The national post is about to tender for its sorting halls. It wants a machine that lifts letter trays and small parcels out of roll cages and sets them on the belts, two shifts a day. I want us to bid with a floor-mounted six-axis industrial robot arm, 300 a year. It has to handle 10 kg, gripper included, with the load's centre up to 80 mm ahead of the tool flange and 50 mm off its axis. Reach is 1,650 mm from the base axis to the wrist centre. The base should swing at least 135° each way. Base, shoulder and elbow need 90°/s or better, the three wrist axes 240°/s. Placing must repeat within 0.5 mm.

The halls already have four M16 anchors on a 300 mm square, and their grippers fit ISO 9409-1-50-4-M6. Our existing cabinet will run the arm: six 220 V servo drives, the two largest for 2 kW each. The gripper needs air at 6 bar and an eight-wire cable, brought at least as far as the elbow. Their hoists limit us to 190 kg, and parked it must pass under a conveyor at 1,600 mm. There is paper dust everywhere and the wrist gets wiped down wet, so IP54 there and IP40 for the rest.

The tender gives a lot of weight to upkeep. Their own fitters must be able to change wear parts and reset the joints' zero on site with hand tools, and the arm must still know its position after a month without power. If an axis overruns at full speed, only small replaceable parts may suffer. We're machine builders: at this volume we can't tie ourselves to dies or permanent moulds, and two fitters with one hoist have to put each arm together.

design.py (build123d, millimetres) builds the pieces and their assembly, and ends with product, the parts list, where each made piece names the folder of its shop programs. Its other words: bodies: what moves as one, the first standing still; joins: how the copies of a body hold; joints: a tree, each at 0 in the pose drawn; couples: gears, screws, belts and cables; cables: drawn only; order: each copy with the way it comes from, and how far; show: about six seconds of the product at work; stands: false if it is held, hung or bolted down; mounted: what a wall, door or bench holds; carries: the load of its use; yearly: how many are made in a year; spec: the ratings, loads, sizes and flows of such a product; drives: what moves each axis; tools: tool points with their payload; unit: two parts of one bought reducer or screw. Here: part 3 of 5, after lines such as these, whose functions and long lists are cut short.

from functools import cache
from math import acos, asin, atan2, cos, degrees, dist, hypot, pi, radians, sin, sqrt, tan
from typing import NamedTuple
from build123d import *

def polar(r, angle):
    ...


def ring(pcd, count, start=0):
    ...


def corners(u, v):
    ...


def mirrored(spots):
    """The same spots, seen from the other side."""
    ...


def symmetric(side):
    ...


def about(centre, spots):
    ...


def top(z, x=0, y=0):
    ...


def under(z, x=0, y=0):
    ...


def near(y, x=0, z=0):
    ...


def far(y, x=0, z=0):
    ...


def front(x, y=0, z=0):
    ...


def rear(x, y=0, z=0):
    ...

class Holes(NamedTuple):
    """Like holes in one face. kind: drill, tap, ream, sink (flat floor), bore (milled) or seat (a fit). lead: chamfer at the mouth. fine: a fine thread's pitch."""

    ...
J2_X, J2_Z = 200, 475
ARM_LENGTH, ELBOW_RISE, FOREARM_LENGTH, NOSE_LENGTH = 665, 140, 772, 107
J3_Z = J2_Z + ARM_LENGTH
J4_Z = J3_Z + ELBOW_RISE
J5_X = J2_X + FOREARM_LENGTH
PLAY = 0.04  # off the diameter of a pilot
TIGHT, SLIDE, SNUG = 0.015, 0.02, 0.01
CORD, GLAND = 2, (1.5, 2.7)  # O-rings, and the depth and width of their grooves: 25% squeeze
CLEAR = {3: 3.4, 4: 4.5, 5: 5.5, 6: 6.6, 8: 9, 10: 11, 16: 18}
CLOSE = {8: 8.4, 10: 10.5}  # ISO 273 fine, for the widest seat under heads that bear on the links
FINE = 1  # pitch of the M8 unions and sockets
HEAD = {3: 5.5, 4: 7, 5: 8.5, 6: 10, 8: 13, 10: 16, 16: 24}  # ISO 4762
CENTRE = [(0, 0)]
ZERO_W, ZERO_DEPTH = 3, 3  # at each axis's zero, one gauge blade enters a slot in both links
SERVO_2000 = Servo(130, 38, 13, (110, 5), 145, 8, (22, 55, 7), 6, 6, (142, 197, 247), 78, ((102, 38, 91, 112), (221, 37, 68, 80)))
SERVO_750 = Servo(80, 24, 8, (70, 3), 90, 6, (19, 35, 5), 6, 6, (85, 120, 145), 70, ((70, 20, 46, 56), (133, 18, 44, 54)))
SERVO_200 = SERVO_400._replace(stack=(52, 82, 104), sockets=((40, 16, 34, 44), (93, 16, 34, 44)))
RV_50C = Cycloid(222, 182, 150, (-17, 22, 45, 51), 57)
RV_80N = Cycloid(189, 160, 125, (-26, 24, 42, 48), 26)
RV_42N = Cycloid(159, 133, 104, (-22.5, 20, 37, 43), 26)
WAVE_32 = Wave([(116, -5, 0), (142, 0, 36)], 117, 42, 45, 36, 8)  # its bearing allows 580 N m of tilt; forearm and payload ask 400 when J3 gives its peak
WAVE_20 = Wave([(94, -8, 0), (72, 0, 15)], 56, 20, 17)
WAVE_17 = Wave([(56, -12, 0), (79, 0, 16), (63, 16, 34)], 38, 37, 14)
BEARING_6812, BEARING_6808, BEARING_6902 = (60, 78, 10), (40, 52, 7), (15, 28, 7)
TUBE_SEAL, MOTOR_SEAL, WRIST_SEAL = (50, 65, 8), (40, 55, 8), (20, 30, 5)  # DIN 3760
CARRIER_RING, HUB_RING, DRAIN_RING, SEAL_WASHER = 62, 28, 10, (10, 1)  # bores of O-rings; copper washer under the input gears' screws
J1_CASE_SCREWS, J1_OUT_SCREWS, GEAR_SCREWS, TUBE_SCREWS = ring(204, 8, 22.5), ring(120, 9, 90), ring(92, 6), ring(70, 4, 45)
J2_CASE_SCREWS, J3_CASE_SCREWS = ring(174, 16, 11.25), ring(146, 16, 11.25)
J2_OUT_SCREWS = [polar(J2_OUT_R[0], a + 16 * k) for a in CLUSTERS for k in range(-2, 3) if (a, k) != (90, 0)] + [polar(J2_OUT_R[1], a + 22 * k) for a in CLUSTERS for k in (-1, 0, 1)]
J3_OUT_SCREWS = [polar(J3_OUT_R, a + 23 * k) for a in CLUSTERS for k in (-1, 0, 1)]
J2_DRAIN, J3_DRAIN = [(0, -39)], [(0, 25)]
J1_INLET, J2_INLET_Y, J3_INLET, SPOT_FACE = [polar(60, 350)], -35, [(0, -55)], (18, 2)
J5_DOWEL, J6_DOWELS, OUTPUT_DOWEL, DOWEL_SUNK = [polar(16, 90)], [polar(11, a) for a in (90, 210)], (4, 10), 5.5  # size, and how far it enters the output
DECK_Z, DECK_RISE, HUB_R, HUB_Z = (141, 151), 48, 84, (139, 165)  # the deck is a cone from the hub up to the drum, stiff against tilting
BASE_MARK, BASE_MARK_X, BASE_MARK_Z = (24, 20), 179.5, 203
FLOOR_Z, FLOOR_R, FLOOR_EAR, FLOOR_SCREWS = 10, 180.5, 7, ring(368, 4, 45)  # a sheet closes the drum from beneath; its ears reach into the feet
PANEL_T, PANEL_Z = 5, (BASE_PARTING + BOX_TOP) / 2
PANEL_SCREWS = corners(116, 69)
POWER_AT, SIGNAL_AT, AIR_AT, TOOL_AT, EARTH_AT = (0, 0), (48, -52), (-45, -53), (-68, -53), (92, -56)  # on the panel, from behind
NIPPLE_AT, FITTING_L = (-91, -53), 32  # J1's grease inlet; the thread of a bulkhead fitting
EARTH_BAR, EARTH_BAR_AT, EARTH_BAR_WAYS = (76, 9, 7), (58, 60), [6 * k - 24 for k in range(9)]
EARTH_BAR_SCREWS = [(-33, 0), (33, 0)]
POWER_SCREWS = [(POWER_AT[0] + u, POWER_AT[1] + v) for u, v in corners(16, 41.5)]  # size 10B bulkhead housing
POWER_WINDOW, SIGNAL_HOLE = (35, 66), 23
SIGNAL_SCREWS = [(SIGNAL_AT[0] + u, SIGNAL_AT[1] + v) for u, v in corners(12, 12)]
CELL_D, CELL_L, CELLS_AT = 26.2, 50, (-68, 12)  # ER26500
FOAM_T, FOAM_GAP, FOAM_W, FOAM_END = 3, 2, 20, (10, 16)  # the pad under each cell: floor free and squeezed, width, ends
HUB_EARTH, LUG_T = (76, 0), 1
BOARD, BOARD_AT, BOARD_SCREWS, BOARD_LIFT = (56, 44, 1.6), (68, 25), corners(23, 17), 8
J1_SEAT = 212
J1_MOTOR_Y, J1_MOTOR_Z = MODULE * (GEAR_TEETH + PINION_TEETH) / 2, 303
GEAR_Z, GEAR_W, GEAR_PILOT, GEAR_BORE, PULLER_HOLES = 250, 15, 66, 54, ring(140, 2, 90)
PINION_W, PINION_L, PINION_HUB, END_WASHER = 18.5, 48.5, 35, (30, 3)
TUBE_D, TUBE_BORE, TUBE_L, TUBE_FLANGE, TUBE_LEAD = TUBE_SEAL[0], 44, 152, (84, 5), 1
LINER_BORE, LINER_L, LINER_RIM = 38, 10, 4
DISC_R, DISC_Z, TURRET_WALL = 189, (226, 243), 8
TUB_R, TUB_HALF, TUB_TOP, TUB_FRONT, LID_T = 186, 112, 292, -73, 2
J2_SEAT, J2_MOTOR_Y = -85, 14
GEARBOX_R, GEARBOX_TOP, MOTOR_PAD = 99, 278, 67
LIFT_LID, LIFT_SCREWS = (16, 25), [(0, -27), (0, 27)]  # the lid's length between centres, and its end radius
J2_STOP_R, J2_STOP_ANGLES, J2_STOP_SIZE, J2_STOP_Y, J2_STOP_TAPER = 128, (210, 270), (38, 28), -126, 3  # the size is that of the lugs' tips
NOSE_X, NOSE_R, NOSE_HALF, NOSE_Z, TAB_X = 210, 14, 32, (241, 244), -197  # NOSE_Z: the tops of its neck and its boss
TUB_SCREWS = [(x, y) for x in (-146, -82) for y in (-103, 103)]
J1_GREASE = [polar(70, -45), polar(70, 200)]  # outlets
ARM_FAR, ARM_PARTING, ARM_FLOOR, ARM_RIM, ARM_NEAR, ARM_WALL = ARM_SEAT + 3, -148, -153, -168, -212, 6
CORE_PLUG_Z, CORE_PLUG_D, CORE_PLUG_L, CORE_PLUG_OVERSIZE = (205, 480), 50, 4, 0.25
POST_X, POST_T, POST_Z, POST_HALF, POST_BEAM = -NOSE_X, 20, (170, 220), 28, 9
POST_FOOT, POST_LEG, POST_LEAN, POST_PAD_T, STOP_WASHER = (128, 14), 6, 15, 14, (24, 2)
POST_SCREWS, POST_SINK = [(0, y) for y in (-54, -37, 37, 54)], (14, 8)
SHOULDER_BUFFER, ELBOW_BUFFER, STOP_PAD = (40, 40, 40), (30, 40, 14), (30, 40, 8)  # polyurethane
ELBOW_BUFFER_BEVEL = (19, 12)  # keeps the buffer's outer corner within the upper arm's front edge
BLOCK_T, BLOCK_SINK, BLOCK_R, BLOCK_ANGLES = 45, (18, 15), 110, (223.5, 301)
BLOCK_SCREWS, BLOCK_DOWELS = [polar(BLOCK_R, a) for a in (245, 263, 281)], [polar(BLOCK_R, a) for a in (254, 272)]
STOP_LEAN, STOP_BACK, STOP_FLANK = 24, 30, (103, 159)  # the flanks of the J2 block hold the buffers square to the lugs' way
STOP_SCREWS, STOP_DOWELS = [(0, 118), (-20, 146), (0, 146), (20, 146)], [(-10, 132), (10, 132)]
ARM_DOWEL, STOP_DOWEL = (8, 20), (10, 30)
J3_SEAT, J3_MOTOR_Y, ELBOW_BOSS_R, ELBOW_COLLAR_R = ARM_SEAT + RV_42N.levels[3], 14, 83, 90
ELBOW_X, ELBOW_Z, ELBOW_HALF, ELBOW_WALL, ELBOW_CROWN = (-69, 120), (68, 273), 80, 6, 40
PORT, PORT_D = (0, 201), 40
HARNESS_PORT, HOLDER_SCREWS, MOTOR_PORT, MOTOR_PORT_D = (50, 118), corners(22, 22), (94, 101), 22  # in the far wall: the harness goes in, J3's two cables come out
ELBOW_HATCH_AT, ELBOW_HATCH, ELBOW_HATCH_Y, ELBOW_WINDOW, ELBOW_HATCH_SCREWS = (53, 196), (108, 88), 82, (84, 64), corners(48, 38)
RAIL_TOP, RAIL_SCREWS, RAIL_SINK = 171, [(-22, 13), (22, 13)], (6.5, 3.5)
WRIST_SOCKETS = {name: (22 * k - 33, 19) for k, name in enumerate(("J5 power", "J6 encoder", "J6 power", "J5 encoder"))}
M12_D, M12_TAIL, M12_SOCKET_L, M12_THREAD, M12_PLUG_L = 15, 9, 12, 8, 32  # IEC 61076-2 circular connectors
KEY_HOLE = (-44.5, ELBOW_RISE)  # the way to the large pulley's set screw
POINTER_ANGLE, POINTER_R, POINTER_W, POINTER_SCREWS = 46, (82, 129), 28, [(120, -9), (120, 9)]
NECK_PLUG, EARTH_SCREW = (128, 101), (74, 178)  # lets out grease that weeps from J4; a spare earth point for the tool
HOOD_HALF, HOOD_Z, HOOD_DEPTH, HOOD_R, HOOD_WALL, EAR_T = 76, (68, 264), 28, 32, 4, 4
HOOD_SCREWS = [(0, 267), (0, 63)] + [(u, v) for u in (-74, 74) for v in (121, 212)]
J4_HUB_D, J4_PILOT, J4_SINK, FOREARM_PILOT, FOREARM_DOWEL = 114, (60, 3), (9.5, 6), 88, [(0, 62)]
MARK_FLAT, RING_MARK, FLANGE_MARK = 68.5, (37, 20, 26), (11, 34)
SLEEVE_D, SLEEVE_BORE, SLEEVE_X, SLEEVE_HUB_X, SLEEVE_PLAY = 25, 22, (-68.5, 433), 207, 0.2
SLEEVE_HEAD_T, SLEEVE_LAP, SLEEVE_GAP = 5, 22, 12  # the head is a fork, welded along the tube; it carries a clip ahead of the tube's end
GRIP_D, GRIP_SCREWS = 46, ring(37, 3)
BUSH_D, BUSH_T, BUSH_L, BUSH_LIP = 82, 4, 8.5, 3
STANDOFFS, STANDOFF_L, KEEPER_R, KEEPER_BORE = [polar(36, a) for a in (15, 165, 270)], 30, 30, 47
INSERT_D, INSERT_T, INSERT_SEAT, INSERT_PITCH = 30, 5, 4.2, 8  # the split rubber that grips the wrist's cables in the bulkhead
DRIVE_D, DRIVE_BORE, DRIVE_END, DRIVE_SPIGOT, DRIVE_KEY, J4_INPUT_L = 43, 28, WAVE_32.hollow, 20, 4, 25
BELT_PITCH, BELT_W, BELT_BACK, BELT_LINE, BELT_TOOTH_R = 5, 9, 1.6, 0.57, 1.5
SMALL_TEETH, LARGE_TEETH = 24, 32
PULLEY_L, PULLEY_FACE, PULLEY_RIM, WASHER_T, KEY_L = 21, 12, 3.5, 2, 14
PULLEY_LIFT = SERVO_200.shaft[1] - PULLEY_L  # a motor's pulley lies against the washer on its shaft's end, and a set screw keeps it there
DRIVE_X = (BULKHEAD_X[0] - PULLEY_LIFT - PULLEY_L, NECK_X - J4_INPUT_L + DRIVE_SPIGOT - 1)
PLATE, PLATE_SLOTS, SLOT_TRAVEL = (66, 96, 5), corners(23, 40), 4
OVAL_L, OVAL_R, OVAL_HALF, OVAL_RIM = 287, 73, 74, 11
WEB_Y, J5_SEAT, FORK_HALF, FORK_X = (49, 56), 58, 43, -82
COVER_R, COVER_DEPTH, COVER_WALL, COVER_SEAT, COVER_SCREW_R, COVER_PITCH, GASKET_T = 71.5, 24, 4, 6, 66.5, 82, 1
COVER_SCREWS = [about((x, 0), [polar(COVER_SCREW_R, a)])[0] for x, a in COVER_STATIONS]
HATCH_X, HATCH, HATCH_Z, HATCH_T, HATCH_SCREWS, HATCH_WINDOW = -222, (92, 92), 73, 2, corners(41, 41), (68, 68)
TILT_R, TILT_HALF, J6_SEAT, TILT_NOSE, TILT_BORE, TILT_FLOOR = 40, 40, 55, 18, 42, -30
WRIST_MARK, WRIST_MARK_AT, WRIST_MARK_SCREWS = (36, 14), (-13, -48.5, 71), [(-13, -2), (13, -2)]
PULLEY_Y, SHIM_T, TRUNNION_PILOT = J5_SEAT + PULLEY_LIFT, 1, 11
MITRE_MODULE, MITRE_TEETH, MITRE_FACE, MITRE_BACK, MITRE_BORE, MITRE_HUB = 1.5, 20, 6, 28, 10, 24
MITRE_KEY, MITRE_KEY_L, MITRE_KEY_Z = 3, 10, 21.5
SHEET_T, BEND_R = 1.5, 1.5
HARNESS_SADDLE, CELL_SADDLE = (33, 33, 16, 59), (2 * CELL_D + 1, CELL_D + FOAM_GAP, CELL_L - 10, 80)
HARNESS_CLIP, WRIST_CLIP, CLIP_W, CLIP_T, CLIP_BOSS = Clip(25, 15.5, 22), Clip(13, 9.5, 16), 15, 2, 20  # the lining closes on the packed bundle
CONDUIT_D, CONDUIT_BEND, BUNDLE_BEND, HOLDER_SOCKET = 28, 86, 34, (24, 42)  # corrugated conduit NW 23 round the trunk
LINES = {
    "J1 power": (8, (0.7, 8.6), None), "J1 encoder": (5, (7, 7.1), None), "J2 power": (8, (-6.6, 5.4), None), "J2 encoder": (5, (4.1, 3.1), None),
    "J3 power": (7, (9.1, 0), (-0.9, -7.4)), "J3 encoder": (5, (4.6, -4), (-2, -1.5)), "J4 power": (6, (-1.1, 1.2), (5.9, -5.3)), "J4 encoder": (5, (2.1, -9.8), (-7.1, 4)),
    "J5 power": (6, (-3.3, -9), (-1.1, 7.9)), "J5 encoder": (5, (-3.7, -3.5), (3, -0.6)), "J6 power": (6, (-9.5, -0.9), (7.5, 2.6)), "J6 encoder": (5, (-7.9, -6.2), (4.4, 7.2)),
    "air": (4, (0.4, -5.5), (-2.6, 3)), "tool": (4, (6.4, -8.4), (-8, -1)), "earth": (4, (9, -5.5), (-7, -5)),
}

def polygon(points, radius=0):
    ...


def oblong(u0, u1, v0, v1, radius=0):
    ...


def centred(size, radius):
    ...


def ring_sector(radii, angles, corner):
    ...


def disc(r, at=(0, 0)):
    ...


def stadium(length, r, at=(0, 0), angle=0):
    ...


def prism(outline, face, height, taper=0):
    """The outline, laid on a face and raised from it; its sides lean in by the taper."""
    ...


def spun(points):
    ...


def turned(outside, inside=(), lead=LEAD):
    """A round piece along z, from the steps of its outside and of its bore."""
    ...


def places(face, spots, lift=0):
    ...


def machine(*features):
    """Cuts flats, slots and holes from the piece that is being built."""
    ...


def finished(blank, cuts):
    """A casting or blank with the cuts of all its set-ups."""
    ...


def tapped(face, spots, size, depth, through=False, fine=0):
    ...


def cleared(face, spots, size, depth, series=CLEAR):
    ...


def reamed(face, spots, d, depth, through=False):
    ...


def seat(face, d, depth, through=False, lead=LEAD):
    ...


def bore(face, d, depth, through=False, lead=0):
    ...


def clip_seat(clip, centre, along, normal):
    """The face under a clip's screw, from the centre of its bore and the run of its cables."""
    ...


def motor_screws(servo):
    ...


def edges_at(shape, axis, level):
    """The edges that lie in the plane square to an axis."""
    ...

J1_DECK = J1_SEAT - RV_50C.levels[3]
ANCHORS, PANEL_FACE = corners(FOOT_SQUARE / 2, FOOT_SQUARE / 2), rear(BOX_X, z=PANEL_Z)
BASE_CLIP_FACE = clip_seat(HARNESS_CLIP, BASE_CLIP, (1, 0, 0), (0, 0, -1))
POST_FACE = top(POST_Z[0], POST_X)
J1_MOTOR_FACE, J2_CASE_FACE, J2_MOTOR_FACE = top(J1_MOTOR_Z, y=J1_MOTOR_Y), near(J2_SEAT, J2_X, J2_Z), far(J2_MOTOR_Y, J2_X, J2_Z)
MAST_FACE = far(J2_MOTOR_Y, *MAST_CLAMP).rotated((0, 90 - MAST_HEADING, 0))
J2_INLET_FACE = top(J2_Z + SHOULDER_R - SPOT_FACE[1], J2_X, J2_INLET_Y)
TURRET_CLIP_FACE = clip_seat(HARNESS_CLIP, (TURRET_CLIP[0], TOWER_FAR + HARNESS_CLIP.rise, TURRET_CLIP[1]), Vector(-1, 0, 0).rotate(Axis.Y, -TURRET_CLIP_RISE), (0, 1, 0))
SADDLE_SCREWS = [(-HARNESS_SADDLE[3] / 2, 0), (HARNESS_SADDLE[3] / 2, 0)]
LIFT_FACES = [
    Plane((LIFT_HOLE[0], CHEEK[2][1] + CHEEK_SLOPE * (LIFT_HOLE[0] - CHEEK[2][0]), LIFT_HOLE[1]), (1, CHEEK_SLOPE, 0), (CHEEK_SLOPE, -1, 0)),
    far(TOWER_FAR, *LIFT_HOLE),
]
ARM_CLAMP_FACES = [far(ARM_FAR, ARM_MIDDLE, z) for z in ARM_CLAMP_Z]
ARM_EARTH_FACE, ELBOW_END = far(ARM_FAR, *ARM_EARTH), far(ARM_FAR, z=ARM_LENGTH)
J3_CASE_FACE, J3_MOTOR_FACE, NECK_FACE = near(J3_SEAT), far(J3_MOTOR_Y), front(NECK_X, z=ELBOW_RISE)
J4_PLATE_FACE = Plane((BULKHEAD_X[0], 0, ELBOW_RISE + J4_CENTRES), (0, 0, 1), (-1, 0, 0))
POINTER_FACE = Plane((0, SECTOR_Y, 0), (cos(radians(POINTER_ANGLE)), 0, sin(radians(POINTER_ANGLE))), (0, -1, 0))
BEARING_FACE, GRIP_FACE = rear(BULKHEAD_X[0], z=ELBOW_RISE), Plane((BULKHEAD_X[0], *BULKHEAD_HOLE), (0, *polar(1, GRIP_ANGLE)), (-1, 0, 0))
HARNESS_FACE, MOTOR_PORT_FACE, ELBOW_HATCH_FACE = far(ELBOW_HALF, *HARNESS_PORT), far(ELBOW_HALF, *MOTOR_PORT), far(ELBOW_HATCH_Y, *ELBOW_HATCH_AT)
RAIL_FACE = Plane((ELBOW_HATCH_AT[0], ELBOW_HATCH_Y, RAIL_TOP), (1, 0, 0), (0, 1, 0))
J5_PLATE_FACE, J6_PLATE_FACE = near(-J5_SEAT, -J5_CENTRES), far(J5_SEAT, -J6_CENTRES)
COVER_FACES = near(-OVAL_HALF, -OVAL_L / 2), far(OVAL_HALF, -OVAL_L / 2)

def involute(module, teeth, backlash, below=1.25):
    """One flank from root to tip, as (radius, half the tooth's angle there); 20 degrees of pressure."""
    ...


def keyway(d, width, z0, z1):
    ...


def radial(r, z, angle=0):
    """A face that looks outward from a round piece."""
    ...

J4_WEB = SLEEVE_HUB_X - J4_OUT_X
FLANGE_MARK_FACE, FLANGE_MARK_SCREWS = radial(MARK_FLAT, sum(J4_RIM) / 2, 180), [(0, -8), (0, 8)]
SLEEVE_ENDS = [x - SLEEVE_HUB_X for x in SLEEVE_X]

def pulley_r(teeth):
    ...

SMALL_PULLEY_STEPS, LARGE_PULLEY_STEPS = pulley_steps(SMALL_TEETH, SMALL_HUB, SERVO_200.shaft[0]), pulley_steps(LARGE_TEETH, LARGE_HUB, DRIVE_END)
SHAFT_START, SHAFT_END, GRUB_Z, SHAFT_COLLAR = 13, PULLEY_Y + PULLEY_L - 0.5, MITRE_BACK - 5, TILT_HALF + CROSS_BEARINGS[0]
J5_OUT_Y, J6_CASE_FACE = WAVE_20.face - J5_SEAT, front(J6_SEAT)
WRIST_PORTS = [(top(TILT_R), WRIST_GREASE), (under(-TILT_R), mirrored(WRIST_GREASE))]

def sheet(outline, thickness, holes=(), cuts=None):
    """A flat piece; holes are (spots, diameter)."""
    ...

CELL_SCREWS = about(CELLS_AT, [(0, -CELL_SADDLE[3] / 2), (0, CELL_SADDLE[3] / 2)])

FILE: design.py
def make_wrist_hatch():
    return sheet(centred(HATCH, 5), HATCH_T, [(HATCH_SCREWS, CLEAR[3])])


def make_elbow_hatch():
    return sheet(centred(ELBOW_HATCH, 5), HATCH_T, [(ELBOW_HATCH_SCREWS, CLEAR[4])])


def make_bearing_keeper():
    with BuildSketch() as outline:
        Circle(KEEPER_R)
        add([stadium(hypot(u, v), 5, (u / 2, v / 2), degrees(atan2(v, u))) for u, v in STANDOFFS])
    return sheet(outline.sketch, WASHER_T, [(STANDOFFS, CLEAR[4]), (CENTRE, KEEPER_BORE)])


def make_hatch_gasket():
    return sheet(centred(HATCH, 5) - centred(HATCH_WINDOW, 10), GASKET_T, [(HATCH_SCREWS, CLEAR[3])])


def make_sleeve_plate():
    return sheet(disc(GRIP_D / 2), WASHER_T, [(GRIP_SCREWS, CLEAR[3]), (CENTRE, SLEEVE_BORE)])


def make_wrist_gasket():
    with BuildSketch() as outline:
        SlotCenterToCenter(OVAL_L, 2 * COVER_R)
        SlotCenterToCenter(OVAL_L, 2 * (OVAL_R - OVAL_RIM - 1), mode=Mode.SUBTRACT)
    return sheet(outline.sketch, GASKET_T, [(COVER_SCREWS, CLEAR[4])])


PLATE_CUTS = {"jig": [tapped(top(PLATE[2]), motor_screws(SERVO_200), 5, PLATE[2], True)]}


def make_motor_plate():
    with BuildSketch() as outline:
        RectangleRounded(PLATE[0], PLATE[1], 6)
        with Locations(*PLATE_SLOTS):
            SlotCenterToCenter(SLOT_TRAVEL, CLEAR[5], mode=Mode.SUBTRACT)
    return sheet(outline.sketch, PLATE[2], [(CENTRE, SERVO_200.pilot[0] + 0.3)], PLATE_CUTS)


def make_pulley_washer():
    return sheet(disc(SMALL_PULLEY_STEPS[0][1][0] / 2), WASHER_T, [(CENTRE, CLEAR[5])])


def zero_notch(edge, angle=0, depth=6):
    """The gauge blade's slot, at a place on a plate's edge."""
    return stadium(2 * depth - ZERO_W, ZERO_W / 2, edge, angle)


def make_base_mark():
    return sheet(centred(BASE_MARK, 1) - zero_notch((0, BASE_MARK[1] / 2), 90, 10), LID_T)


def make_elbow_pointer():
    (tip, heel), half = POINTER_R, POINTER_W / 2
    return sheet(polygon([(tip, 4 - half), (heel, -half - 2), (heel, half + 2), (tip, half - 4)], 2) - zero_notch((tip, 0)), LID_T, [(POINTER_SCREWS, CLEAR[4])])


J4_CASE_R = WAVE_32.case[1][0] / 2


def ring_mark_outline():
    length, narrow, wide = RING_MARK
    return polygon([(0, -narrow / 2), (length, -wide / 2), (length, wide / 2), (0, narrow / 2)], 1) - zero_notch((length, 0))


def make_ring_mark():
    """Rolled to the J4 reducer's case, which touches z = 0 along x."""
    case = prism(disc(J4_CASE_R, (0, -J4_CASE_R)), front(-1), RING_MARK[0] + 2).faces().filter_by(GeomType.CYLINDER)[0]
    with BuildPart() as mark:
        thicken((case & prism(ring_mark_outline(), top(-5), 10)).faces(), LID_T)
    return mark.part


def make_flange_mark():
    return sheet(centred(FLANGE_MARK, 1) - zero_notch((-FLANGE_MARK[0] / 2, 0), depth=5), LID_T, [(FLANGE_MARK_SCREWS, CLEAR[3])])


def make_wrist_mark():
    return sheet(centred(WRIST_MARK, 1) - zero_notch((0, WRIST_MARK[1] / 2), 90), LID_T, [(WRIST_MARK_SCREWS, CLEAR[3])])


def block_cuts(screws, dowels):
    """Both dowels take shear, so both holes are round: pressed into the arm, they slide into the block, which takes an oversize reamer."""
    face = under(0)
    return {"under": [Holes(face, mirrored(screws), *BLOCK_SINK, "sink"), cleared(face, mirrored(screws), 10, BLOCK_T), reamed(face, mirrored(dowels), STOP_DOWEL[0] + SLIDE, BLOCK_T, True)]}


BLOCK_CUTS, STOP_CUTS = block_cuts(BLOCK_SCREWS, BLOCK_DOWELS), block_cuts(STOP_SCREWS, STOP_DOWELS)


def stop_block_blank():
    return sheet(ring_sector((BLOCK_R - STOP_PAD[0] / 2, BLOCK_R + STOP_PAD[0] / 2), BLOCK_ANGLES, 2), BLOCK_T)


def make_stop_block():
    return finished(stop_block_blank(), BLOCK_CUTS)


def shoulder_stop_blank():
    side = about(polar(STOP_BACK, 180 - STOP_LEAN), [polar(r, 90 - STOP_LEAN) for r in STOP_FLANK])
    return sheet(polygon(symmetric(side), 2), BLOCK_T)


def make_shoulder_stop():
    return finished(shoulder_stop_blank(), STOP_CUTS)


def make_stop_pad():
    return sheet(centred(STOP_PAD, 0), STOP_PAD[2])


def elbow_buffer_section():
    (width, _, thickness), (run, drop) = ELBOW_BUFFER, ELBOW_BUFFER_BEVEL
    return [(-width / 2, 0), (width / 2, 0), (width / 2, thickness - drop), (width / 2 - run, thickness), (-width / 2, thickness)]


def make_elbow_buffer():
    with BuildPart() as piece:
        with BuildSketch(Plane.XZ):
            Polygon(*elbow_buffer_section(), align=None)
        extrude(amount=ELBOW_BUFFER[1] / 2, both=True)
    return piece.part


# The post stands on y = 0, and is drilled through the edge of its foot.
POST_EARS = Plane((0, POST_FOOT[1], POST_T / 2), (0, 0, 1), (0, 1, 0))
POST_CUTS = {"edge": [Holes(POST_EARS, POST_SCREWS, *POST_SINK, "sink"), cleared(POST_EARS, POST_SCREWS, 8, POST_FOOT[1], CLOSE)]}


def post_leg(inset=0):
    """Sill and lintel along a leg's outer edge, or so far inside it."""
    sill, lintel = POST_FOOT[1], POST_Z[1] - POST_Z[0] - POST_BEAM
    return about((POST_HALF - inset / cos(radians(POST_LEAN)), 0), [((sill - lintel) * tan(radians(POST_LEAN)), sill), (0, lintel)])


def post_window(stock=0):
    return polygon(symmetric(post_leg(POST_LEG + stock)), 4.5)


def post_blank(stock=0):
    (length, sill), high = POST_FOOT, POST_Z[1] - POST_Z[0]
    with BuildSketch() as outline:
        add(polygon(symmetric([(length / 2, 0), (length / 2, sill), *post_leg(), (POST_HALF, high)])))
        fillet(outline.vertices().filter_by(lambda p: 1 < p.Y < high - 1), 3)
        add(post_window(stock), mode=Mode.SUBTRACT)
    return sheet(outline.sketch, POST_T)


def make_stop_post():
    return finished(post_blank(), POST_CUTS)

def saddle(width, height, length, pitch, size):
    """A strap bent like a hat, with its feet on z = 0 along x."""
    t, end = SHEET_T, pitch / 2 + 7
    with BuildPart() as strap:
        with BuildSketch(near(length / 2)) as section:
            add(oblong(-end, end, 0, t))
            add(oblong(-width / 2 - t, width / 2 + t, 0, height + t))
            add(oblong(-width / 2, width / 2, -1, height), mode=Mode.SUBTRACT)
            for u, v, r in ((width / 2, 0, BEND_R + t), (width / 2 + t, t, BEND_R), (width / 2, height, BEND_R), (width / 2 + t, height + t, BEND_R + t)):
                fillet(section.vertices().filter_by(lambda p: abs(abs(p.X) - u) < 0.01 and abs(p.Y - v) < 0.01), r)
        extrude(amount=length)
        machine(cleared(top(t), [(-pitch / 2, 0), (pitch / 2, 0)], size, t))
    return strap.part


def make_harness_clamp():
    return saddle(*HARNESS_SADDLE, 5)


def make_cell_clamp():
    return saddle(*CELL_SADDLE, 4)


def make_cell_pad():
    """A cradle that presses its cell into the clamp and stops it at both ends."""
    half, (thick, high) = CELL_L / 2, FOAM_END
    return sheet(oblong(-half - thick, half + thick, 0, high, 1) - oblong(-half, half, FOAM_T, 2 * high, 0.5), FOAM_W)


def make_backup_board():
    return sheet(oblong(-BOARD[0] / 2, BOARD[0] / 2, -BOARD[1] / 2, BOARD[1] / 2), BOARD[2], [(BOARD_SCREWS, 3.2)])


# ================================================================ Bought: servo motors, flange on z = 0, shaft up, sockets toward +y

RUN = 0.06  # diametral play where a bought unit turns in itself


def servo_section(s):
    a, b = s.frame / 2, s.frame / 2 - s.corner
    return polygon([(a, b), (b, a), (-b, a), (-a, b), (-a, -b), (-b, -a), (b, -a), (a, -b)], 2)


def socket(s, which):
    """A socket's box with its round plug."""
    behind, size, box, plug = s.sockets[which]
    with BuildPart() as part:
        add(prism(oblong(-size / 2, size / 2, -size / 2, size / 2, 2), far(s.encoder / 2 - 2, z=-behind), box - s.encoder / 2 + 2))
        add(turned([(0.75 * size, -1, plug - box)], lead=1).moved(far(box, z=-behind).location))
    return part.part


def make_stator(s):
    with BuildPart() as stator:
        add(prism(oblong(-s.frame / 2, s.frame / 2, -s.frame / 2, s.frame / 2) & disc(s.pcd / 2 + s.screw + 1), under(0), s.flange))
        add([prism(servo_section(s), under(0), s.stack[0]), turned([(s.pilot[0] - PLAY, -1, s.pilot[1])]), socket(s, 0)])
        machine(bore(top(-s.flange), s.frame / 2 + 1, s.stack[0]), bore(top(s.pilot[1]), s.shaft[0] + 3 + RUN, 30), cleared(top(0), motor_screws(s), s.screw, s.flange))
    return stator.part


def make_brake(s):
    with BuildPart() as brake:
        add(prism(servo_section(s), under(-s.stack[0]), s.stack[1] - s.stack[0]))
        machine(bore(top(-s.stack[0]), 0.7 * s.frame + 1, 7 + RUN), bore(top(-s.stack[0]), s.shaft[0] + RUN, s.stack[1]))
    return brake.part


def make_encoder(s):
    half, length = s.encoder / 2, s.stack[2] - s.stack[1]
    with BuildPart() as encoder:
        add(prism(oblong(-half, half, -half, half, half / 3 if s.frame > 100 else half / 1.2), under(-s.stack[1]), length))
        fillet(edges_at(encoder, Axis.Z, -s.stack[2]), 2)
        add(socket(s, 1))
        machine(bore(top(-s.stack[1]), 0.7 * s.encoder, length / 2))
    return encoder.part


def fitted_key(d, width, z, length):
    return prism(stadium(length - width, (width - PLAY) / 2), radial(d / 2 - 2, z), width / 2 + 1.5)


def end_hole(s):
    return tapped(top(s.shaft[1]), CENTRE, s.end_screw, 2.5 * s.end_screw)


def make_rotor(s):
    (d, length, shoulder), (stator, brake, _) = s.shaft, s.stack
    with BuildPart() as rotor:
        add(turned([(0.6 * s.encoder, -brake - 8, -brake - 6), (d, -brake - 6, -stator - 7), (0.7 * s.frame, -stator - 7, -stator - 2), (d, -stator - 2, 6 - stator),
                    (s.frame / 2, 6 - stator, -s.flange - RUN), (d + 3, -s.flange - RUN, shoulder), (d - PLAY / 2, shoulder, length)], lead=0.3))
        add(fitted_key(d, s.key, (shoulder + length) / 2, length - shoulder - 6))
        machine(end_hole(s))
    return rotor.part


# ================================================================ Bought: reducers, the case's seat on z = 0, output up

RV_BEARING = (15, 12)  # the main bearings: outside less bore, width
RV_RING_Z = -7  # the O-ring on the pilot


def make_rv_case(u, screws, size):
    back, flange, nose, _ = u.levels
    outside = [(u.pilot - PLAY, back, 0), (u.outside, 0, flange), (u.pilot - PLAY, flange, nose)]
    inside = [(u.carrier + RUN, back, back + 2), (u.carrier + RV_BEARING[0], back + 2, nose - 5), (u.carrier + RUN, nose - 5, nose)]
    groove = prism(disc(u.pilot) - disc(u.pilot / 2 - GLAND[0]), top(RV_RING_Z - GLAND[1] / 2), GLAND[1])
    return finished(turned(outside, inside) - groove, {"top": [cleared(top(flange), screws, size, flange)]})


def make_rv_bearing(u):
    return turned([(u.carrier + RV_BEARING[0], 0, RV_BEARING[1])], [(u.carrier + RUN - PLAY, 0, RV_BEARING[1])])


def rv_bearings(u):
    return [Pos(0, 0, u.levels[0] + 2), Pos(0, 0, u.levels[2] - 5 - RV_BEARING[1])]


def rv_output(u, screws, size):
    return tapped(top(u.levels[3]), screws, size, 2 * size + 2)


def make_rv_carrier(u, screws, size, dowel, drain, inside=()):
    back, _, nose, face = u.levels
    low, high = back + 2 + RV_BEARING[1] + RUN, nose - 5 - RV_BEARING[1] - RUN
    outside = [(u.carrier - PLAY, back, low), (u.carrier + RV_BEARING[0] - 1, low, high), (u.carrier - PLAY, high, face)]
    holes = [rv_output(u, screws, size), reamed(top(face), dowel, ARM_DOWEL[0], ARM_DOWEL[1] / 2), Holes(top(face), drain, 6, face - back)]
    return finished(turned(outside, inside or [(u.bore, back, face)]), {"top": holes})


# The hollow reducer comes with a bearing in its carrier, for the lower end of the centre gear's hub.
J1_INPUT_SEAT = RV_50C.levels[0] + BEARING_6812[2]
J1_CARRIER_BORE = [(BEARING_6812[1], RV_50C.levels[0], J1_INPUT_SEAT), (72, J1_INPUT_SEAT, J1_INPUT_SEAT + 1), (RV_50C.bore, J1_INPUT_SEAT + 1, RV_50C.levels[3])]


def make_j1_input_bearing():
    return turned([(BEARING_6812[1], RV_50C.levels[0], J1_INPUT_SEAT)], [(BEARING_6812[0] + RUN - PLAY, RV_50C.levels[0], J1_INPUT_SEAT)], 0.3)


def make_input_gear(s, reach):
    """The RV reducer's input gear, bored and keyed for the motor; z is the motor's."""
    d, length, shoulder = s.shaft
    with BuildPart() as gear:
        add(turned([(MOTOR_SEAL[0], shoulder, length + 9), (24, length + 9, reach)], [(d, shoulder, length + 1), (CLEAR[6], length + 1, length + 9), (11, length + 9, reach)]))
        add(keyway(d, s.key, shoulder, length), mode=Mode.SUBTRACT)
    return gear.part


J1_HUB_HOLES = tapped(top(0), GEAR_SCREWS, 6, 12, True)


def make_j1_input():
    foot_z = J1_SEAT - J1_INPUT_SEAT - GEAR_Z
    shoulder = foot_z + BEARING_6812[2] + RUN
    outside = [(BEARING_6812[0] - PLAY, foot_z, shoulder), (65, shoulder, -12), (106, -12, 0), (GEAR_PILOT - PLAY, 0, 3)]
    return finished(turned(outside, [(GEAR_BORE, foot_z, 3)]), {"top": [J1_HUB_HOLES]})


WAVE_BEARING = (8, 7)  # the crossed roller bearing: outside less bore, width


def make_wave_case(u, screws, size=4):
    back, end = u.case[0][1], u.case[-1][2]
    flange = max(u.case)
    outside = [(d - PLAY, z0, z1) for d, z0, z1 in u.case]
    inside = [(u.shaft + RUN, back, back + u.floor), (u.output + WAVE_BEARING[0], back + u.floor, end - 2), (u.output + RUN, end - 2, end)]
    return finished(turned(outside, inside), {"top": [cleared(top(flange[2]), screws, size, flange[2] - flange[1])]})


def make_wave_bearing(u):
    end = u.case[-1][2] - 2
    return turned([(u.output + WAVE_BEARING[0], end - WAVE_BEARING[1], end)], [(u.output + RUN - PLAY, end - WAVE_BEARING[1], end)], 0.3)


def wave_output(u, screws, size):
    return tapped(top(u.face), screws, size, 2 * size + 2)


def cup_ends(u):
    """The flexspline's rim and floor."""
    return u.case[0][1] + u.floor + RUN, u.case[-1][2] - 4 - WAVE_BEARING[1] - RUN


def make_flexspline(u, screws, size, dowels=()):
    """The thin cup with the output flange."""
    (back, floor), d = cup_ends(u), u.output - PLAY
    inside = [bore(under(back), d - 2, floor - back)] + ([bore(top(u.face), u.hollow, u.face - back), seat(top(u.face), J4_PILOT[0], J4_PILOT[1] + 1)] if u.hollow else [])
    holes = [wave_output(u, screws, size), Holes(top(u.face), dowels, OUTPUT_DOWEL[0], DOWEL_SUNK + 1)]
    return finished(turned([(d, back, floor), (d + 6, floor, floor + 2), (d, floor + 2, u.face)], lead=0.3), {"under": inside, "top": holes})


def make_wave_generator(u, start, shoulder=None, d=None):
    """The cam on its input shaft, which begins at start and is d across as far as the shoulder. A hollow shaft runs on to its bearing in the output flange."""
    back, floor = cup_ends(u)
    steps = ([(d - PLAY / 2, start, shoulder)] if d else []) + [(u.shaft - PLAY / 2, shoulder if d else start, back), (u.output - 2.2, back, back + 6)]
    return turned(steps + [(u.shaft, back + 6, floor - RUN)], [(u.hollow, start, floor - RUN)], 0.3) if u.hollow else turned(steps, lead=0.3)


def make_j4_generator():
    with BuildPart() as generator:
        add(make_wave_generator(WAVE_32, -J4_INPUT_L))
        add(keyway(DRIVE_END, DRIVE_KEY, -J4_INPUT_L, DRIVE_SPIGOT - J4_INPUT_L), mode=Mode.SUBTRACT)
    return generator.part


J5_INPUT_END = J5_SEAT - SHAFT_END
J5_INPUT_HOLE = tapped(under(J5_INPUT_END), CENTRE, 5, 12)


def make_j5_generator():
    with BuildPart() as generator:
        add(make_wave_generator(WAVE_20, J5_INPUT_END, J5_SEAT - PULLEY_Y, SERVO_200.shaft[0]))
        add(fitted_key(SERVO_200.shaft[0], SERVO_200.key, J5_SEAT - PULLEY_Y - PULLEY_L / 2, KEY_L))
        machine(J5_INPUT_HOLE)
    return generator.part


def make_j6_generator():
    with BuildPart() as generator:
        add(make_wave_generator(WAVE_17, SHAFT_START - J6_SEAT, MITRE_BACK - J6_SEAT, MITRE_BORE))
        add(fitted_key(MITRE_BORE, MITRE_KEY, MITRE_KEY_Z - J6_SEAT, MITRE_KEY_L))
    return generator.part


# ================================================================ Bought: transmission parts and fittings

MITRE_GRUB = tapped(radial(MITRE_HUB / 2, GRUB_Z), CENTRE, 4, (MITRE_HUB - MITRE_BORE) / 2 + 1, True)


def make_mitre_gear():
    """Straight teeth that run to the apex at the origin."""
    pitch, slope = MITRE_MODULE * MITRE_TEETH / 2, cos(radians(45))
    cone, root = pitch / slope, 1.25 * MITRE_MODULE * slope
    toe = 1 - MITRE_FACE / cone
    side = involute(MITRE_MODULE, MITRE_TEETH / slope, 0.15, 1.7)
    heel = Plane((0, 0, 2 * pitch), (1, 0, -1), (1, 0, 1))
    points = [heel.from_local_coords(polar(r, way * half)) for way in (-1, 1) for r, half in side[::-way]]
    with BuildPart() as tooth:
        loft([Face(Wire.make_polygon([p * f for p in points])) for f in (toe + 0.01, 0.99)], ruled=True)
    with BuildPart() as gear:
        low, high = (pitch - root, pitch + root), MITRE_HUB / 2
        add(spun([(MITRE_BORE / 2, low[1] * toe + 1), (low[0] * toe - 1, low[1] * toe + 1), (low[0] * toe, low[1] * toe), low, (high, 2 * pitch - high), (high, MITRE_BACK), (MITRE_BORE / 2, MITRE_BACK)]))
        with PolarLocations(0, MITRE_TEETH):
            add(tooth.part)
        add(keyway(MITRE_BORE, MITRE_KEY, 0, MITRE_BACK), mode=Mode.SUBTRACT)
        machine(MITRE_GRUB)
    return gear.part


def make_key(slot):
    return prism(stadium(slot.length - slot.width, slot.width / 2), Plane.XY, slot.width)


def make_belt(centres, driven):
    """From the driven pulley at the origin to the motor's at +x; its teeth are drawn on the free spans."""
    big, small = pulley_r(driven), pulley_r(SMALL_TEETH)
    lean = degrees(asin((big - small) / centres))

    def loop(grow):
        (a, b), (c, d) = polar(big + grow, 90 - lean), polar(small + grow, 90 - lean)
        with BuildSketch() as outline:
            with BuildLine():
                ThreePointArc((a, b), (-big - grow, 0), (a, -b))
                Line((a, -b), (centres + c, -d))
                ThreePointArc((centres + c, -d), (centres + small + grow, 0), (centres + c, d))
                Line((centres + c, d), (a, b))
            make_face()
        return outline.sketch

    with BuildPart() as belt:
        with BuildSketch():
            add(loop(BELT_BACK))
            add(loop(0), mode=Mode.SUBTRACT)
            runs = range(3 * BELT_PITCH, centres - 2 * BELT_PITCH, BELT_PITCH)
            with Locations(*[(x, way * (big / cos(radians(lean)) - x * tan(radians(lean)) - 0.4)) for x in runs for way in (-1, 1)]):
                Circle(BELT_TOOTH_R)
        extrude(amount=BELT_W)
    return belt.part


def make_bearing_ring(sizes, outer):
    d, outside, width = sizes
    split = d + 0.32 * (outside - d)
    return turned([(outside if outer else split, 0, width)], [(split + 0.4 if outer else d, 0, width)], 0.3)


def make_lip_seal(sizes):
    lip, r, width = sizes[0] / 2 - 0.3, sizes[1] / 2 + 0.15, sizes[2]
    return spun([(lip + 1, 0), (r, 0), (r, width), (r - 1.5, width), (r - 1.5, 2), (lip + 2.5, 2), (lip + 2.5, width - 1), (lip + 1, width - 1), (lip, width - 2.5), (lip + 1, width - 4)])


def hexagon(across):
    return polygon(ring(across / cos(radians(30)), 6))


KEY_SIZE = {3: 2.5, 4: 3, 5: 4, 6: 5, 8: 6, 10: 8, 16: 14}


def socketed(profile, z, across, depth):
    with BuildPart() as part:
        add(spun(profile))
        add(prism(hexagon(across), under(z), depth), mode=Mode.SUBTRACT)
    return part.part


def shank(d, length):
    tip = min(0.12 * d, 0.6)
    return [(0, -length), (d / 2 - tip, -length), (d / 2, tip - length), (d / 2, 0)]


@cache
def make_screw(d, length):
    r = HEAD[d] / 2
    return socketed([*shank(d, length), (r, 0), (r, 0.9 * d), (r - 0.1 * d, d), (0, d)], d, KEY_SIZE[d], 0.55 * d)


@cache
def make_button_screw(d, length):
    r, high = 0.95 * d, 0.55 * d
    return socketed([*shank(d, length), (r, 0), (r, 0.15 * high), (0.9 * r, 0.4 * high), (0.7 * r, 0.75 * high), (0.42 * r, high), (0, high)], high, 0.62 * d, 0.6 * high)


@cache
def make_set_screw(d, length):
    return socketed([*shank(d, length), (0, 0)], 0, d / 2, 0.4 * length)


def make_grease_plug():
    return socketed([*shank(8, 8), (6.5, 0), (6.5, 2.5), (6, 3), (0, 3)], 3, 4, 5)


def make_o_ring(bore_d):
    with BuildPart() as o_ring:
        Torus((bore_d + CORD) / 2, CORD / 2)
    return o_ring.part


def make_core_plug():
    return turned([(CORE_PLUG_D + CORE_PLUG_OVERSIZE, -CORE_PLUG_L, 0)]) - turned([(CORE_PLUG_D - 3, 1.5 - CORE_PLUG_L, 1)])


def barbs(d, z):
    """Two catches 0.5 high that spring out behind a wall whose back is at z."""
    return spun([(d / 2 - 1, z), (d / 2 + 0.5, z), (d / 2 - 0.3, z - 3), (d / 2 - 1, z - 3)]) & prism(centred((12, 2 * d), 0), top(z), -3)


def make_port_bush():
    return turned([(PORT_D - 0.1, -ELBOW_WALL, 0), (PORT_D + 6, 0, 2)], [(PORT_D - 3, -ELBOW_WALL, 2)], 0) + barbs(PORT_D, -ELBOW_WALL)


def make_port_cap():
    cup = turned([(PORT_D - 3.1, -ELBOW_WALL, 2), (PORT_D, 2, 3)], lead=0) - turned([(PORT_D - 6, -ELBOW_WALL - 1, 1)])
    return cup + barbs(PORT_D - 3, -ELBOW_WALL).rotate(Axis.Z, 90)


def make_grommet(d, spots):
    holes = [Holes(top(3), [spot], LINES[name][0], 12) for name, spot in spots.items()]
    return finished(turned([(d + 2, -ELBOW_WALL - 2, -ELBOW_WALL), (d + 0.3, -ELBOW_WALL, 0), (1.2 * d, 0, 3)]), {"top": holes})


def make_conduit_holder():
    """A flanged socket for the conduit's end, over the port's grommet."""
    (floor, mouth), r, wide = HOLDER_SOCKET, CONDUIT_D / 2, 0.6 * PORT_D + 0.5
    with BuildPart() as holder:
        add([sheet(centred((56, 56), 6), 4, [(HOLDER_SCREWS, CLEAR[4])]), spun([(0, 0), (wide + 2, 0), (wide + 2, 9), (r + 3.5, floor), (r + 3.5, mouth), (0, mouth)])])
        add(spun([(0, 0), (wide, 0), (wide, 6), (r - 2, floor), (r, floor), (r, mouth - 1), (r + 1, mouth), (0, mouth)]), mode=Mode.SUBTRACT)
    return holder.part


def make_conduit_insert():
    """The rubber block in a saddle, with a lip beside each of its edges; the conduit runs along y."""
    width, height, length, _ = HARNESS_SADDLE
    with BuildPart() as block:
        add(prism(oblong(-width / 2, width / 2, 0, height + 0.4, 2), near(length / 2 + 1), length + 2))
        add([prism(oblong(-width / 2 - 2, width / 2 + 2, 0, height + 2, 2), face(y), 3) for face, y in ((far, length / 2), (near, -length / 2))])
        machine(bore(far(length / 2 + 3, z=height / 2), CONDUIT_D, length + 6, lead=1))
    return block.part


def make_tube_liner():
    """A bush with a rounded rim, pushed into an end of the cable tube."""
    with BuildPart() as liner:
        add(turned([(TUBE_BORE + 0.08, -LINER_L, 0), (TUBE_D, 0, LINER_RIM)], [(LINER_BORE, -LINER_L, LINER_RIM)], 0))
        fillet(edges_at(liner, Axis.Z, LINER_RIM), 2.5)
        chamfer(edges_at(liner, Axis.Z, -LINER_L), 1)
    return liner.part


def make_shoulder_buffer():
    with BuildPart() as buffer:
        add(prism(centred(SHOULDER_BUFFER, 2), Plane.XY, SHOULDER_BUFFER[2]))
        fillet(edges_at(buffer, Axis.Z, SHOULDER_BUFFER[2]), 1.5)
    return buffer.part


def make_sleeve_insert():
    half = INSERT_PITCH / 2
    return sheet(disc(INSERT_D / 2 + 0.3), INSERT_T, [([(u, -half), (u, half)], LINES[name][0]) for name, u in (("J5 power", half), ("J5 encoder", -half))])


def make_p_clip(size):
    """Its tab lies on z = 0 about the screw; the cables run along x."""
    with BuildPart() as clip:
        with BuildSketch(front(-CLIP_W / 2)):
            add([disc(size.rise, (size.reach, size.rise + 0.1)), oblong(-CLIP_W / 2, size.reach, 0, CLIP_T)])
            add(disc(size.bore / 2, (size.reach, size.rise)), mode=Mode.SUBTRACT)
        extrude(amount=CLIP_W)
        machine(cleared(top(CLIP_T), CENTRE, 5, CLIP_T))
    return clip.part


M12_MOUTH = tapped(top(M12_SOCKET_L), CENTRE, 12, M12_THREAD + 1, True, FINE)


def make_wrist_socket():
    with BuildPart() as shell:
        add([turned([(12, -M12_TAIL, 0), (M12_D, 0, M12_SOCKET_L)]), prism(hexagon(M12_D + 1), top(0), 4)])
        machine(M12_MOUTH)
    return shell.part


def make_wrist_plug():
    return turned([(12, -M12_THREAD, 0), (M12_D, 0, 10), (13, 10, M12_PLUG_L - 8), (9, M12_PLUG_L - 8, M12_PLUG_L)])


def make_earth_lug():
    """A ring terminal with its barrel along +x."""
    with BuildPart() as lug:
        add(sheet(disc(5) + oblong(0, 14, -2.5, 2.5), LUG_T, [(CENTRE, 5.3)]))
        add(prism(disc(2.5), front(7, z=2.8), 7))
    return lug.part


def make_earth_bar():
    """Its leads go in from +z; their clamping screws are not drawn"""
    length, width, height = EARTH_BAR
    return sheet(centred((length, width), 0), height, [(EARTH_BAR_SCREWS, CLEAR[4])], {"top": [Holes(top(height), [(u, 0) for u in EARTH_BAR_WAYS], 4.2, height - 2)]})


def make_fitting(bore_d, length=FITTING_L, nose=9):
    """A union, grease nipple or tool socket, M8 x 1."""
    with BuildPart() as fitting:
        add(turned([(8, -length, 0), (nose, 0, 14)], [(bore_d, -length, 14)]))
        add(prism(hexagon(11) - disc(3), top(0), 4))
    return fitting.part


def make_spacer(d, length, stud):
    with BuildPart() as spacer:
        add([prism(hexagon(HEAD[d]), top(0), length), spun([*shank(d, stud), (0, 0)])])
        machine(bore(top(length), d, 2 * d))
    return spacer.part


def make_power_connector():
    """A bulkhead housing with its two contact modules and two latches, on the panel's outer face."""
    with BuildPart() as housing:
        add([prism(oblong(-21.5, 21.5, -46.5, 46.5, 4), top(0), 4), prism(oblong(-21.5, 21.5, -36.5, 36.5, 5), top(0), 29)])
        add(prism(oblong(-17, 17, -32.5, 32.5, 2), under(0), 16))
        add(prism(oblong(-18, 18, -33, 33, 3) - oblong(-14, 14, -28, 28, 2), top(14), 20), mode=Mode.SUBTRACT)
        for way in (-1, 1):
            cheek = polygon([(way * 14, 9), (way * 30, 9), (way * 39, 20), (way * 39, 41), (way * 14, 41)], 2)
            add([prism(cheek, front(x), 2) for x in (-23.5, 21.5)])
            add(prism(oblong(-23.5, 23.5, *sorted((way * 37, way * 39))), top(31), 8))
        machine(cleared(top(4), corners(16, 41.5), 4, 4), Holes(top(29), [(5.5 * (i - 2), 8 * k - 22) for i in range(5) for k in range(4)], 3.5, 6),
                Holes(top(29), [(4 * (i - 2.5), 7 * k + 15) for i in range(6) for k in range(2)], 2.5, 6))
    return housing.part


def make_signal_socket():
    with BuildPart() as shell:
        add([prism(oblong(-16, 16, -16, 16, 3), top(0), 3), turned([(SIGNAL_HOLE - 1, -18, 0), (25, 0, 12), (28, 12, 41)])])
        machine(cleared(top(3), corners(12, 12), 3, 3), bore(top(41), 22, 14))
    return shell.part


# ================================================================ Where things stand


def frame(origin, x_dir, z_dir):
    return Plane(origin, x_dir, z_dir).location


def up(z):
    return Pos(0, 0, z)


FLIP = Rot(180, 0, 0)
ARM, ELBOW, WRIST = Pos(J2_X, 0, J2_Z), Pos(J2_X, 0, J3_Z), Pos(J5_X, 0, J4_Z)
PANEL = PANEL_FACE.location
J1_UNIT, CENTRE_GEAR = under(J1_SEAT).location, up(GEAR_Z) * Rot(0, 0, -90)
J1_MOTOR = frame((0, J1_MOTOR_Y, J1_MOTOR_Z), (0, -1, 0), (0, 0, -1))
J2_UNIT, J2_MOTOR = J2_CASE_FACE.location, frame(J2_MOTOR_FACE.origin, (-1, 0, 0), (0, -1, 0))
J3_UNIT, J3_MOTOR = ELBOW * J3_CASE_FACE.location, ELBOW * near(J3_MOTOR_Y).location
J4_UNIT, J4_MOTOR = ELBOW * NECK_FACE.location, ELBOW * J4_PLATE_FACE.location
KEY_UP = Rot(0, 0, 90)
J4_FLANGE, J4_TUBE = J4_UNIT * up(WAVE_32.face), ELBOW * front(DRIVE_X[0], z=ELBOW_RISE).location * KEY_UP
J4_PULLEY = J4_TUBE * up(PULLEY_L) * FLIP
HOOD = ELBOW * rear(ELBOW_X[0]).location
J5_UNIT, J5_MOTOR = WRIST * far(-J5_SEAT).location, WRIST * J5_PLATE_FACE.location
J6_UNIT, J6_MOTOR = WRIST * J6_CASE_FACE.location, WRIST * J6_PLATE_FACE.location
CROSS, TRUNNION = WRIST * frame((0, 0, 0), (1, 0, 0), (0, 1, 0)), WRIST * far(TILT_HALF).location
HALF_TOOTH = Rot(0, 0, 180 / MITRE_TEETH)
MITRES = [CROSS, WRIST * front(0).location * HALF_TOOTH]
BELT_MOTORS = [J4_MOTOR, J5_MOTOR, J6_MOTOR]
SMALL_PULLEYS = [*[m * up(PULLEY_LIFT) for m in BELT_MOTORS], WRIST * frame((0, -PULLEY_Y, 0), (-1, 0, 0), (0, -1, 0)), CROSS * up(PULLEY_Y)]
BELT_LEVEL = up(PULLEY_L - (PULLEY_FACE + BELT_W) / 2)
COVERS = [WRIST * face.location for face in COVER_FACES]
CLAMPS = [MAST_FACE.location, *[ARM * face.location for face in ARM_CLAMP_FACES]]
BOARD_PLACE = PANEL * Pos(*BOARD_AT, -BOARD_LIFT) * FLIP
FAR_END, STOP, BLOCK = ARM * far(ARM_FAR).location, *[ARM * near(ARM_FAR + BLOCK_T, z=z).location for z in (0, ARM_LENGTH)]
PADS = [BLOCK * Rot(0, 0, angle) * Pos(BLOCK_R, 0, STOP_PAD[1] / 2) * Rot(tilt, 0, 0) for angle, tilt in zip(BLOCK_ANGLES, (90, -90))]
BUFFERS = [STOP * Rot(0, 0, 90 - way * STOP_LEAN) * Pos(J2_STOP_R, way * STOP_BACK, SHOULDER_BUFFER[1] / 2) * Rot(way * 90, 0, 0) for way in (1, -1)]
POST, NOSE = front(POST_X - POST_T / 2, z=POST_Z[0]).location, under(DISC_Z[0], NOSE_X).location
CLIPS, SLEEVE = [BASE_CLIP_FACE.location, TURRET_CLIP_FACE.location], J4_FLANGE * up(J4_WEB)
LUGS = [PANEL * Pos(*EARTH_AT) * FLIP * Rot(0, 0, -90), under(HUB_Z[0]).location * Pos(*HUB_EARTH), ARM * ARM_EARTH_FACE.location]
GROMMET, MOTOR_GROMMET = ELBOW * HARNESS_FACE.location, ELBOW * MOTOR_PORT_FACE.location
SLEEVE_CLIP, KEEPER = SLEEVE * clip_seat(WRIST_CLIP, (0, 0, SLEEVE_ENDS[1] + SLEEVE_GAP), (0, 0, -1), (1, 0, 0)).location, ELBOW * BEARING_FACE.location
BUSH, GRIP = KEEPER * up(WASHER_T + STANDOFF_L), ELBOW * GRIP_FACE.location
RAIL_PLACE = ELBOW * frame((ELBOW_HATCH_AT[0], ELBOW_HALF - ELBOW_WALL, RAIL_TOP), (-1, 0, 0), (0, -1, 0))
SOCKETS = {name: RAIL_PLACE * near(0, *spot).location for name, spot in WRIST_SOCKETS.items()}
POWER_SOCKETS, ENCODER_SOCKETS = ([SOCKETS[f"{axis} {kind}"] for axis in ("J5", "J6")] for kind in ("power", "encoder"))
EARTH_BAR_PLACE, GREASE_UNION = PANEL * Pos(*EARTH_BAR_AT) * FLIP, under(HUB_Z[0]).location * Pos(*J1_INLET[0])
INPUT_WASHERS = [motor * up(s.shaft[1] + 9) for motor, s in ((J2_MOTOR, SERVO_2000), (J3_MOTOR, SERVO_750))]


def on(place, spots, lift=0):
    return [place * Pos(u, v, lift) for u, v in spots]


def behind(place, spots, depth):
    """Seats for screws that come from the back of a flange."""
    return [spot * FLIP for spot in on(place, spots, -depth)]


def mounting(motor, servo):
    return behind(motor, motor_screws(servo), servo.flange)


def keyed(place, slot):
    return place * slot.face.offset(-slot.depth).location


def grub(place, r, z, length, angle=0):
    """The seat of a set screw whose tip stands at radius r."""
    return [place * radial(r + length, z, angle).location]


MITRE_KEY_TOP = (MITRE_BORE + MITRE_KEY - 1) / 2


# The J1, J2 and J3 outlets, J4's weep hole, the key's way, the J2 and J3 inlets, and the mitre gears' inlet and outlet. An outlet stays open while grease goes in.
PLUGS = [
    *places(top(GEARBOX_TOP), J1_GREASE), *on(J2_UNIT, J2_DRAIN, J2_SEAT - ARM_FLOOR), *on(J3_UNIT, J3_DRAIN, J3_SEAT - ARM_FLOOR),
    *on(ELBOW * near(2 - ELBOW_HALF).location, [NECK_PLUG]), ELBOW * far(ELBOW_HALF, *KEY_HOLE).location,
    J2_INLET_FACE.location, *on(ELBOW * J3_MOTOR_FACE.location, J3_INLET), *[spot for face, spots in WRIST_PORTS for spot in on(WRIST * face.location, spots)],
]
# O-rings: bore and places.
SEATED, RV_ENDS = GLAND[0] / 2, ((J2_UNIT, RV_80N, J2_DRAIN), (J3_UNIT, RV_42N, J3_DRAIN))

O_RINGS = {
    "Tube O-ring": (TUBE_D, [up(HUB_Z[0] + SEATED)]),
    "Carrier O-ring": (CARRIER_RING, [up(J1_DECK - SEATED)]),
    "Motor O-ring": (SERVO_2000.pilot[0], [J1_MOTOR * up(SEATED)]),
    "J1 O-ring": (RV_50C.pilot - 2 * CORD, [J1_UNIT * up(RV_RING_Z)]),
    "J2 O-ring": (RV_80N.pilot - 2 * CORD, [J2_UNIT * up(RV_RING_Z)]),
    "J3 O-ring": (RV_42N.pilot - 2 * CORD, [J3_UNIT * up(RV_RING_Z)]),
    "Hub O-ring": (HUB_RING, [unit * up(u.levels[3] + SEATED) for unit, u, _ in RV_ENDS]),
    "Drain O-ring": (DRAIN_RING, [unit * Pos(*drain[0], u.levels[3] + SEATED) for unit, u, drain in (*RV_ENDS, (J1_UNIT, RV_50C, J1_INLET))]),
}
# Screws: body, size, length, seats. ISO 4762 unless named under BUTTONS or GRUBS.
# All but those of covers and earth leads are set in thread locker, which also seals them where they meet grease.
# Cap screws are grade 12.9. On the T6 castings M8 are tightened to 24 N m (18 kN) and M10 to 41 N m (24 kN): 230 MPa under the heads at most,
# and friction holds 2,800 N m at J2 and 1,400 at J3. The tool flange's M4 take 4.5 N m, and its two dowels hold 100 N m by themselves.
SCREWS = {
    "Panel screw": ("base", 5, 12, on(PANEL, PANEL_SCREWS, PANEL_T)),
    "Earth screw": ("base", 5, 6, on(LUGS[0], CENTRE, LUG_T)),
    "Base earth screw": ("base", 5, 10, on(LUGS[1], CENTRE, LUG_T)),
    "Arm earth screw": ("upper arm", 5, 8, on(LUGS[2], CENTRE, LUG_T)),
    "Earth bar screw": ("base", 4, 12, on(EARTH_BAR_PLACE, EARTH_BAR_SCREWS, EARTH_BAR[2])),
    "Base clip screw": ("base", 5, 10, on(CLIPS[0], CENTRE, CLIP_T)),
    "Turret clip screw": ("turret", 5, 10, on(CLIPS[1], CENTRE, CLIP_T)),
    "Connector screw": ("base", 4, 8, on(PANEL, POWER_SCREWS, PANEL_T + 4)),
    "Socket screw": ("base", 3, 8, on(PANEL, SIGNAL_SCREWS, PANEL_T + 3)),
    "Cell clamp screw": ("base", 4, 6, behind(PANEL, CELL_SCREWS, SHEET_T)),
    "Board screw": ("base", 3, 6, on(BOARD_PLACE, BOARD_SCREWS, BOARD[2])),
    "J1 carrier screw": ("base", 10, 40, places(under(HUB_Z[0]), J1_OUT_SCREWS)),
    "Cable tube screw": ("base", 5, 14, places(under(HUB_Z[0]), TUBE_SCREWS, TUBE_FLANGE[1])),
    "J1 case screw": ("turret", 10, 40, on(J1_UNIT, J1_CASE_SCREWS, RV_50C.levels[1])),
    "Centre gear screw": ("J1 gear", 6, 20, on(CENTRE_GEAR, GEAR_SCREWS, GEAR_W - 7)),
    "Pinion screw": ("J1 rotor", 6, 16, on(J1_MOTOR, CENTRE, SERVO_2000.shaft[2] + PINION_L + END_WASHER[1])),
    "J1 motor screw": ("turret", 8, 25, mounting(J1_MOTOR, SERVO_2000)),
    "J1 stop screw": ("turret", 16, 20, on(NOSE, CENTRE, STOP_WASHER[1])),
    "Stop post screw": ("base", 8, 20, places(POST_FACE, POST_SCREWS, POST_FOOT[1] - POST_SINK[1])),
    "Tub lid screw": ("turret", 5, 10, places(top(TUB_TOP), TUB_SCREWS, LID_T)),
    "Lift lid screw": ("turret", 4, 8, [spot for face in LIFT_FACES for spot in places(face, LIFT_SCREWS, LID_T)]),
    "Floor screw": ("base", 4, 8, places(under(FLOOR_Z), FLOOR_SCREWS, LID_T)),
    "J2 case screw": ("turret", 8, 40, on(J2_UNIT, J2_CASE_SCREWS, RV_80N.levels[1])),
    "J2 motor screw": ("turret", 8, 25, mounting(J2_MOTOR, SERVO_2000)),
    "J2 input screw": ("J2 rotor", 6, 20, on(INPUT_WASHERS[0], CENTRE, SEAL_WASHER[1])),
    "Mast clamp screw": ("turret", 5, 10, on(CLAMPS[0], SADDLE_SCREWS, SHEET_T)),
    "Shoulder screw": ("upper arm", 8, 35, on(J2_UNIT, J2_OUT_SCREWS, J2_SEAT - ARM_FLOOR)),
    "Elbow screw": ("upper arm", 10, 35, on(J3_UNIT, J3_OUT_SCREWS, J3_SEAT - ARM_FLOOR)),
    "Arm clamp screw": ("upper arm", 5, 8, [spot for clamp in CLAMPS[1:] for spot in on(clamp, SADDLE_SCREWS, SHEET_T)]),
    "Stop block screw": ("upper arm", 10, 45, behind(BLOCK, BLOCK_SCREWS, -BLOCK_SINK[1])),
    "Shoulder stop screw": ("upper arm", 10, 45, behind(STOP, STOP_SCREWS, -BLOCK_SINK[1])),
    "J3 case screw": ("elbow", 6, 35, on(J3_UNIT, J3_CASE_SCREWS, RV_42N.levels[1])),
    "J3 motor screw": ("elbow", 6, 20, mounting(J3_MOTOR, SERVO_750)),
    "J3 input screw": ("J3 rotor", 6, 20, on(INPUT_WASHERS[1], CENTRE, SEAL_WASHER[1])),
    "Pointer screw": ("elbow", 4, 10, on(ELBOW * POINTER_FACE.location, POINTER_SCREWS, LID_T)),
    "Bonding screw": ("elbow", 4, 6, on(ELBOW * near(-ELBOW_HALF).location, [EARTH_SCREW])),
    "Elbow cover screw": ("elbow", 4, 10, on(HOOD, HOOD_SCREWS, EAR_T)),
    "Elbow hatch screw": ("elbow", 4, 10, on(ELBOW * ELBOW_HATCH_FACE.location, ELBOW_HATCH_SCREWS, HATCH_T)),
    "Holder screw": ("elbow", 4, 10, on(GROMMET, HOLDER_SCREWS, 4)),
    "Bush screw": ("elbow", 4, 10, on(BUSH, STANDOFFS, BUSH_T)),
    "Grip screw": ("elbow", 3, 10, on(GRIP, GRIP_SCREWS, WASHER_T)),
    "Rail screw": ("elbow", 3, 8, on(ELBOW * RAIL_FACE.location, RAIL_SCREWS, -RAIL_SINK[1])),
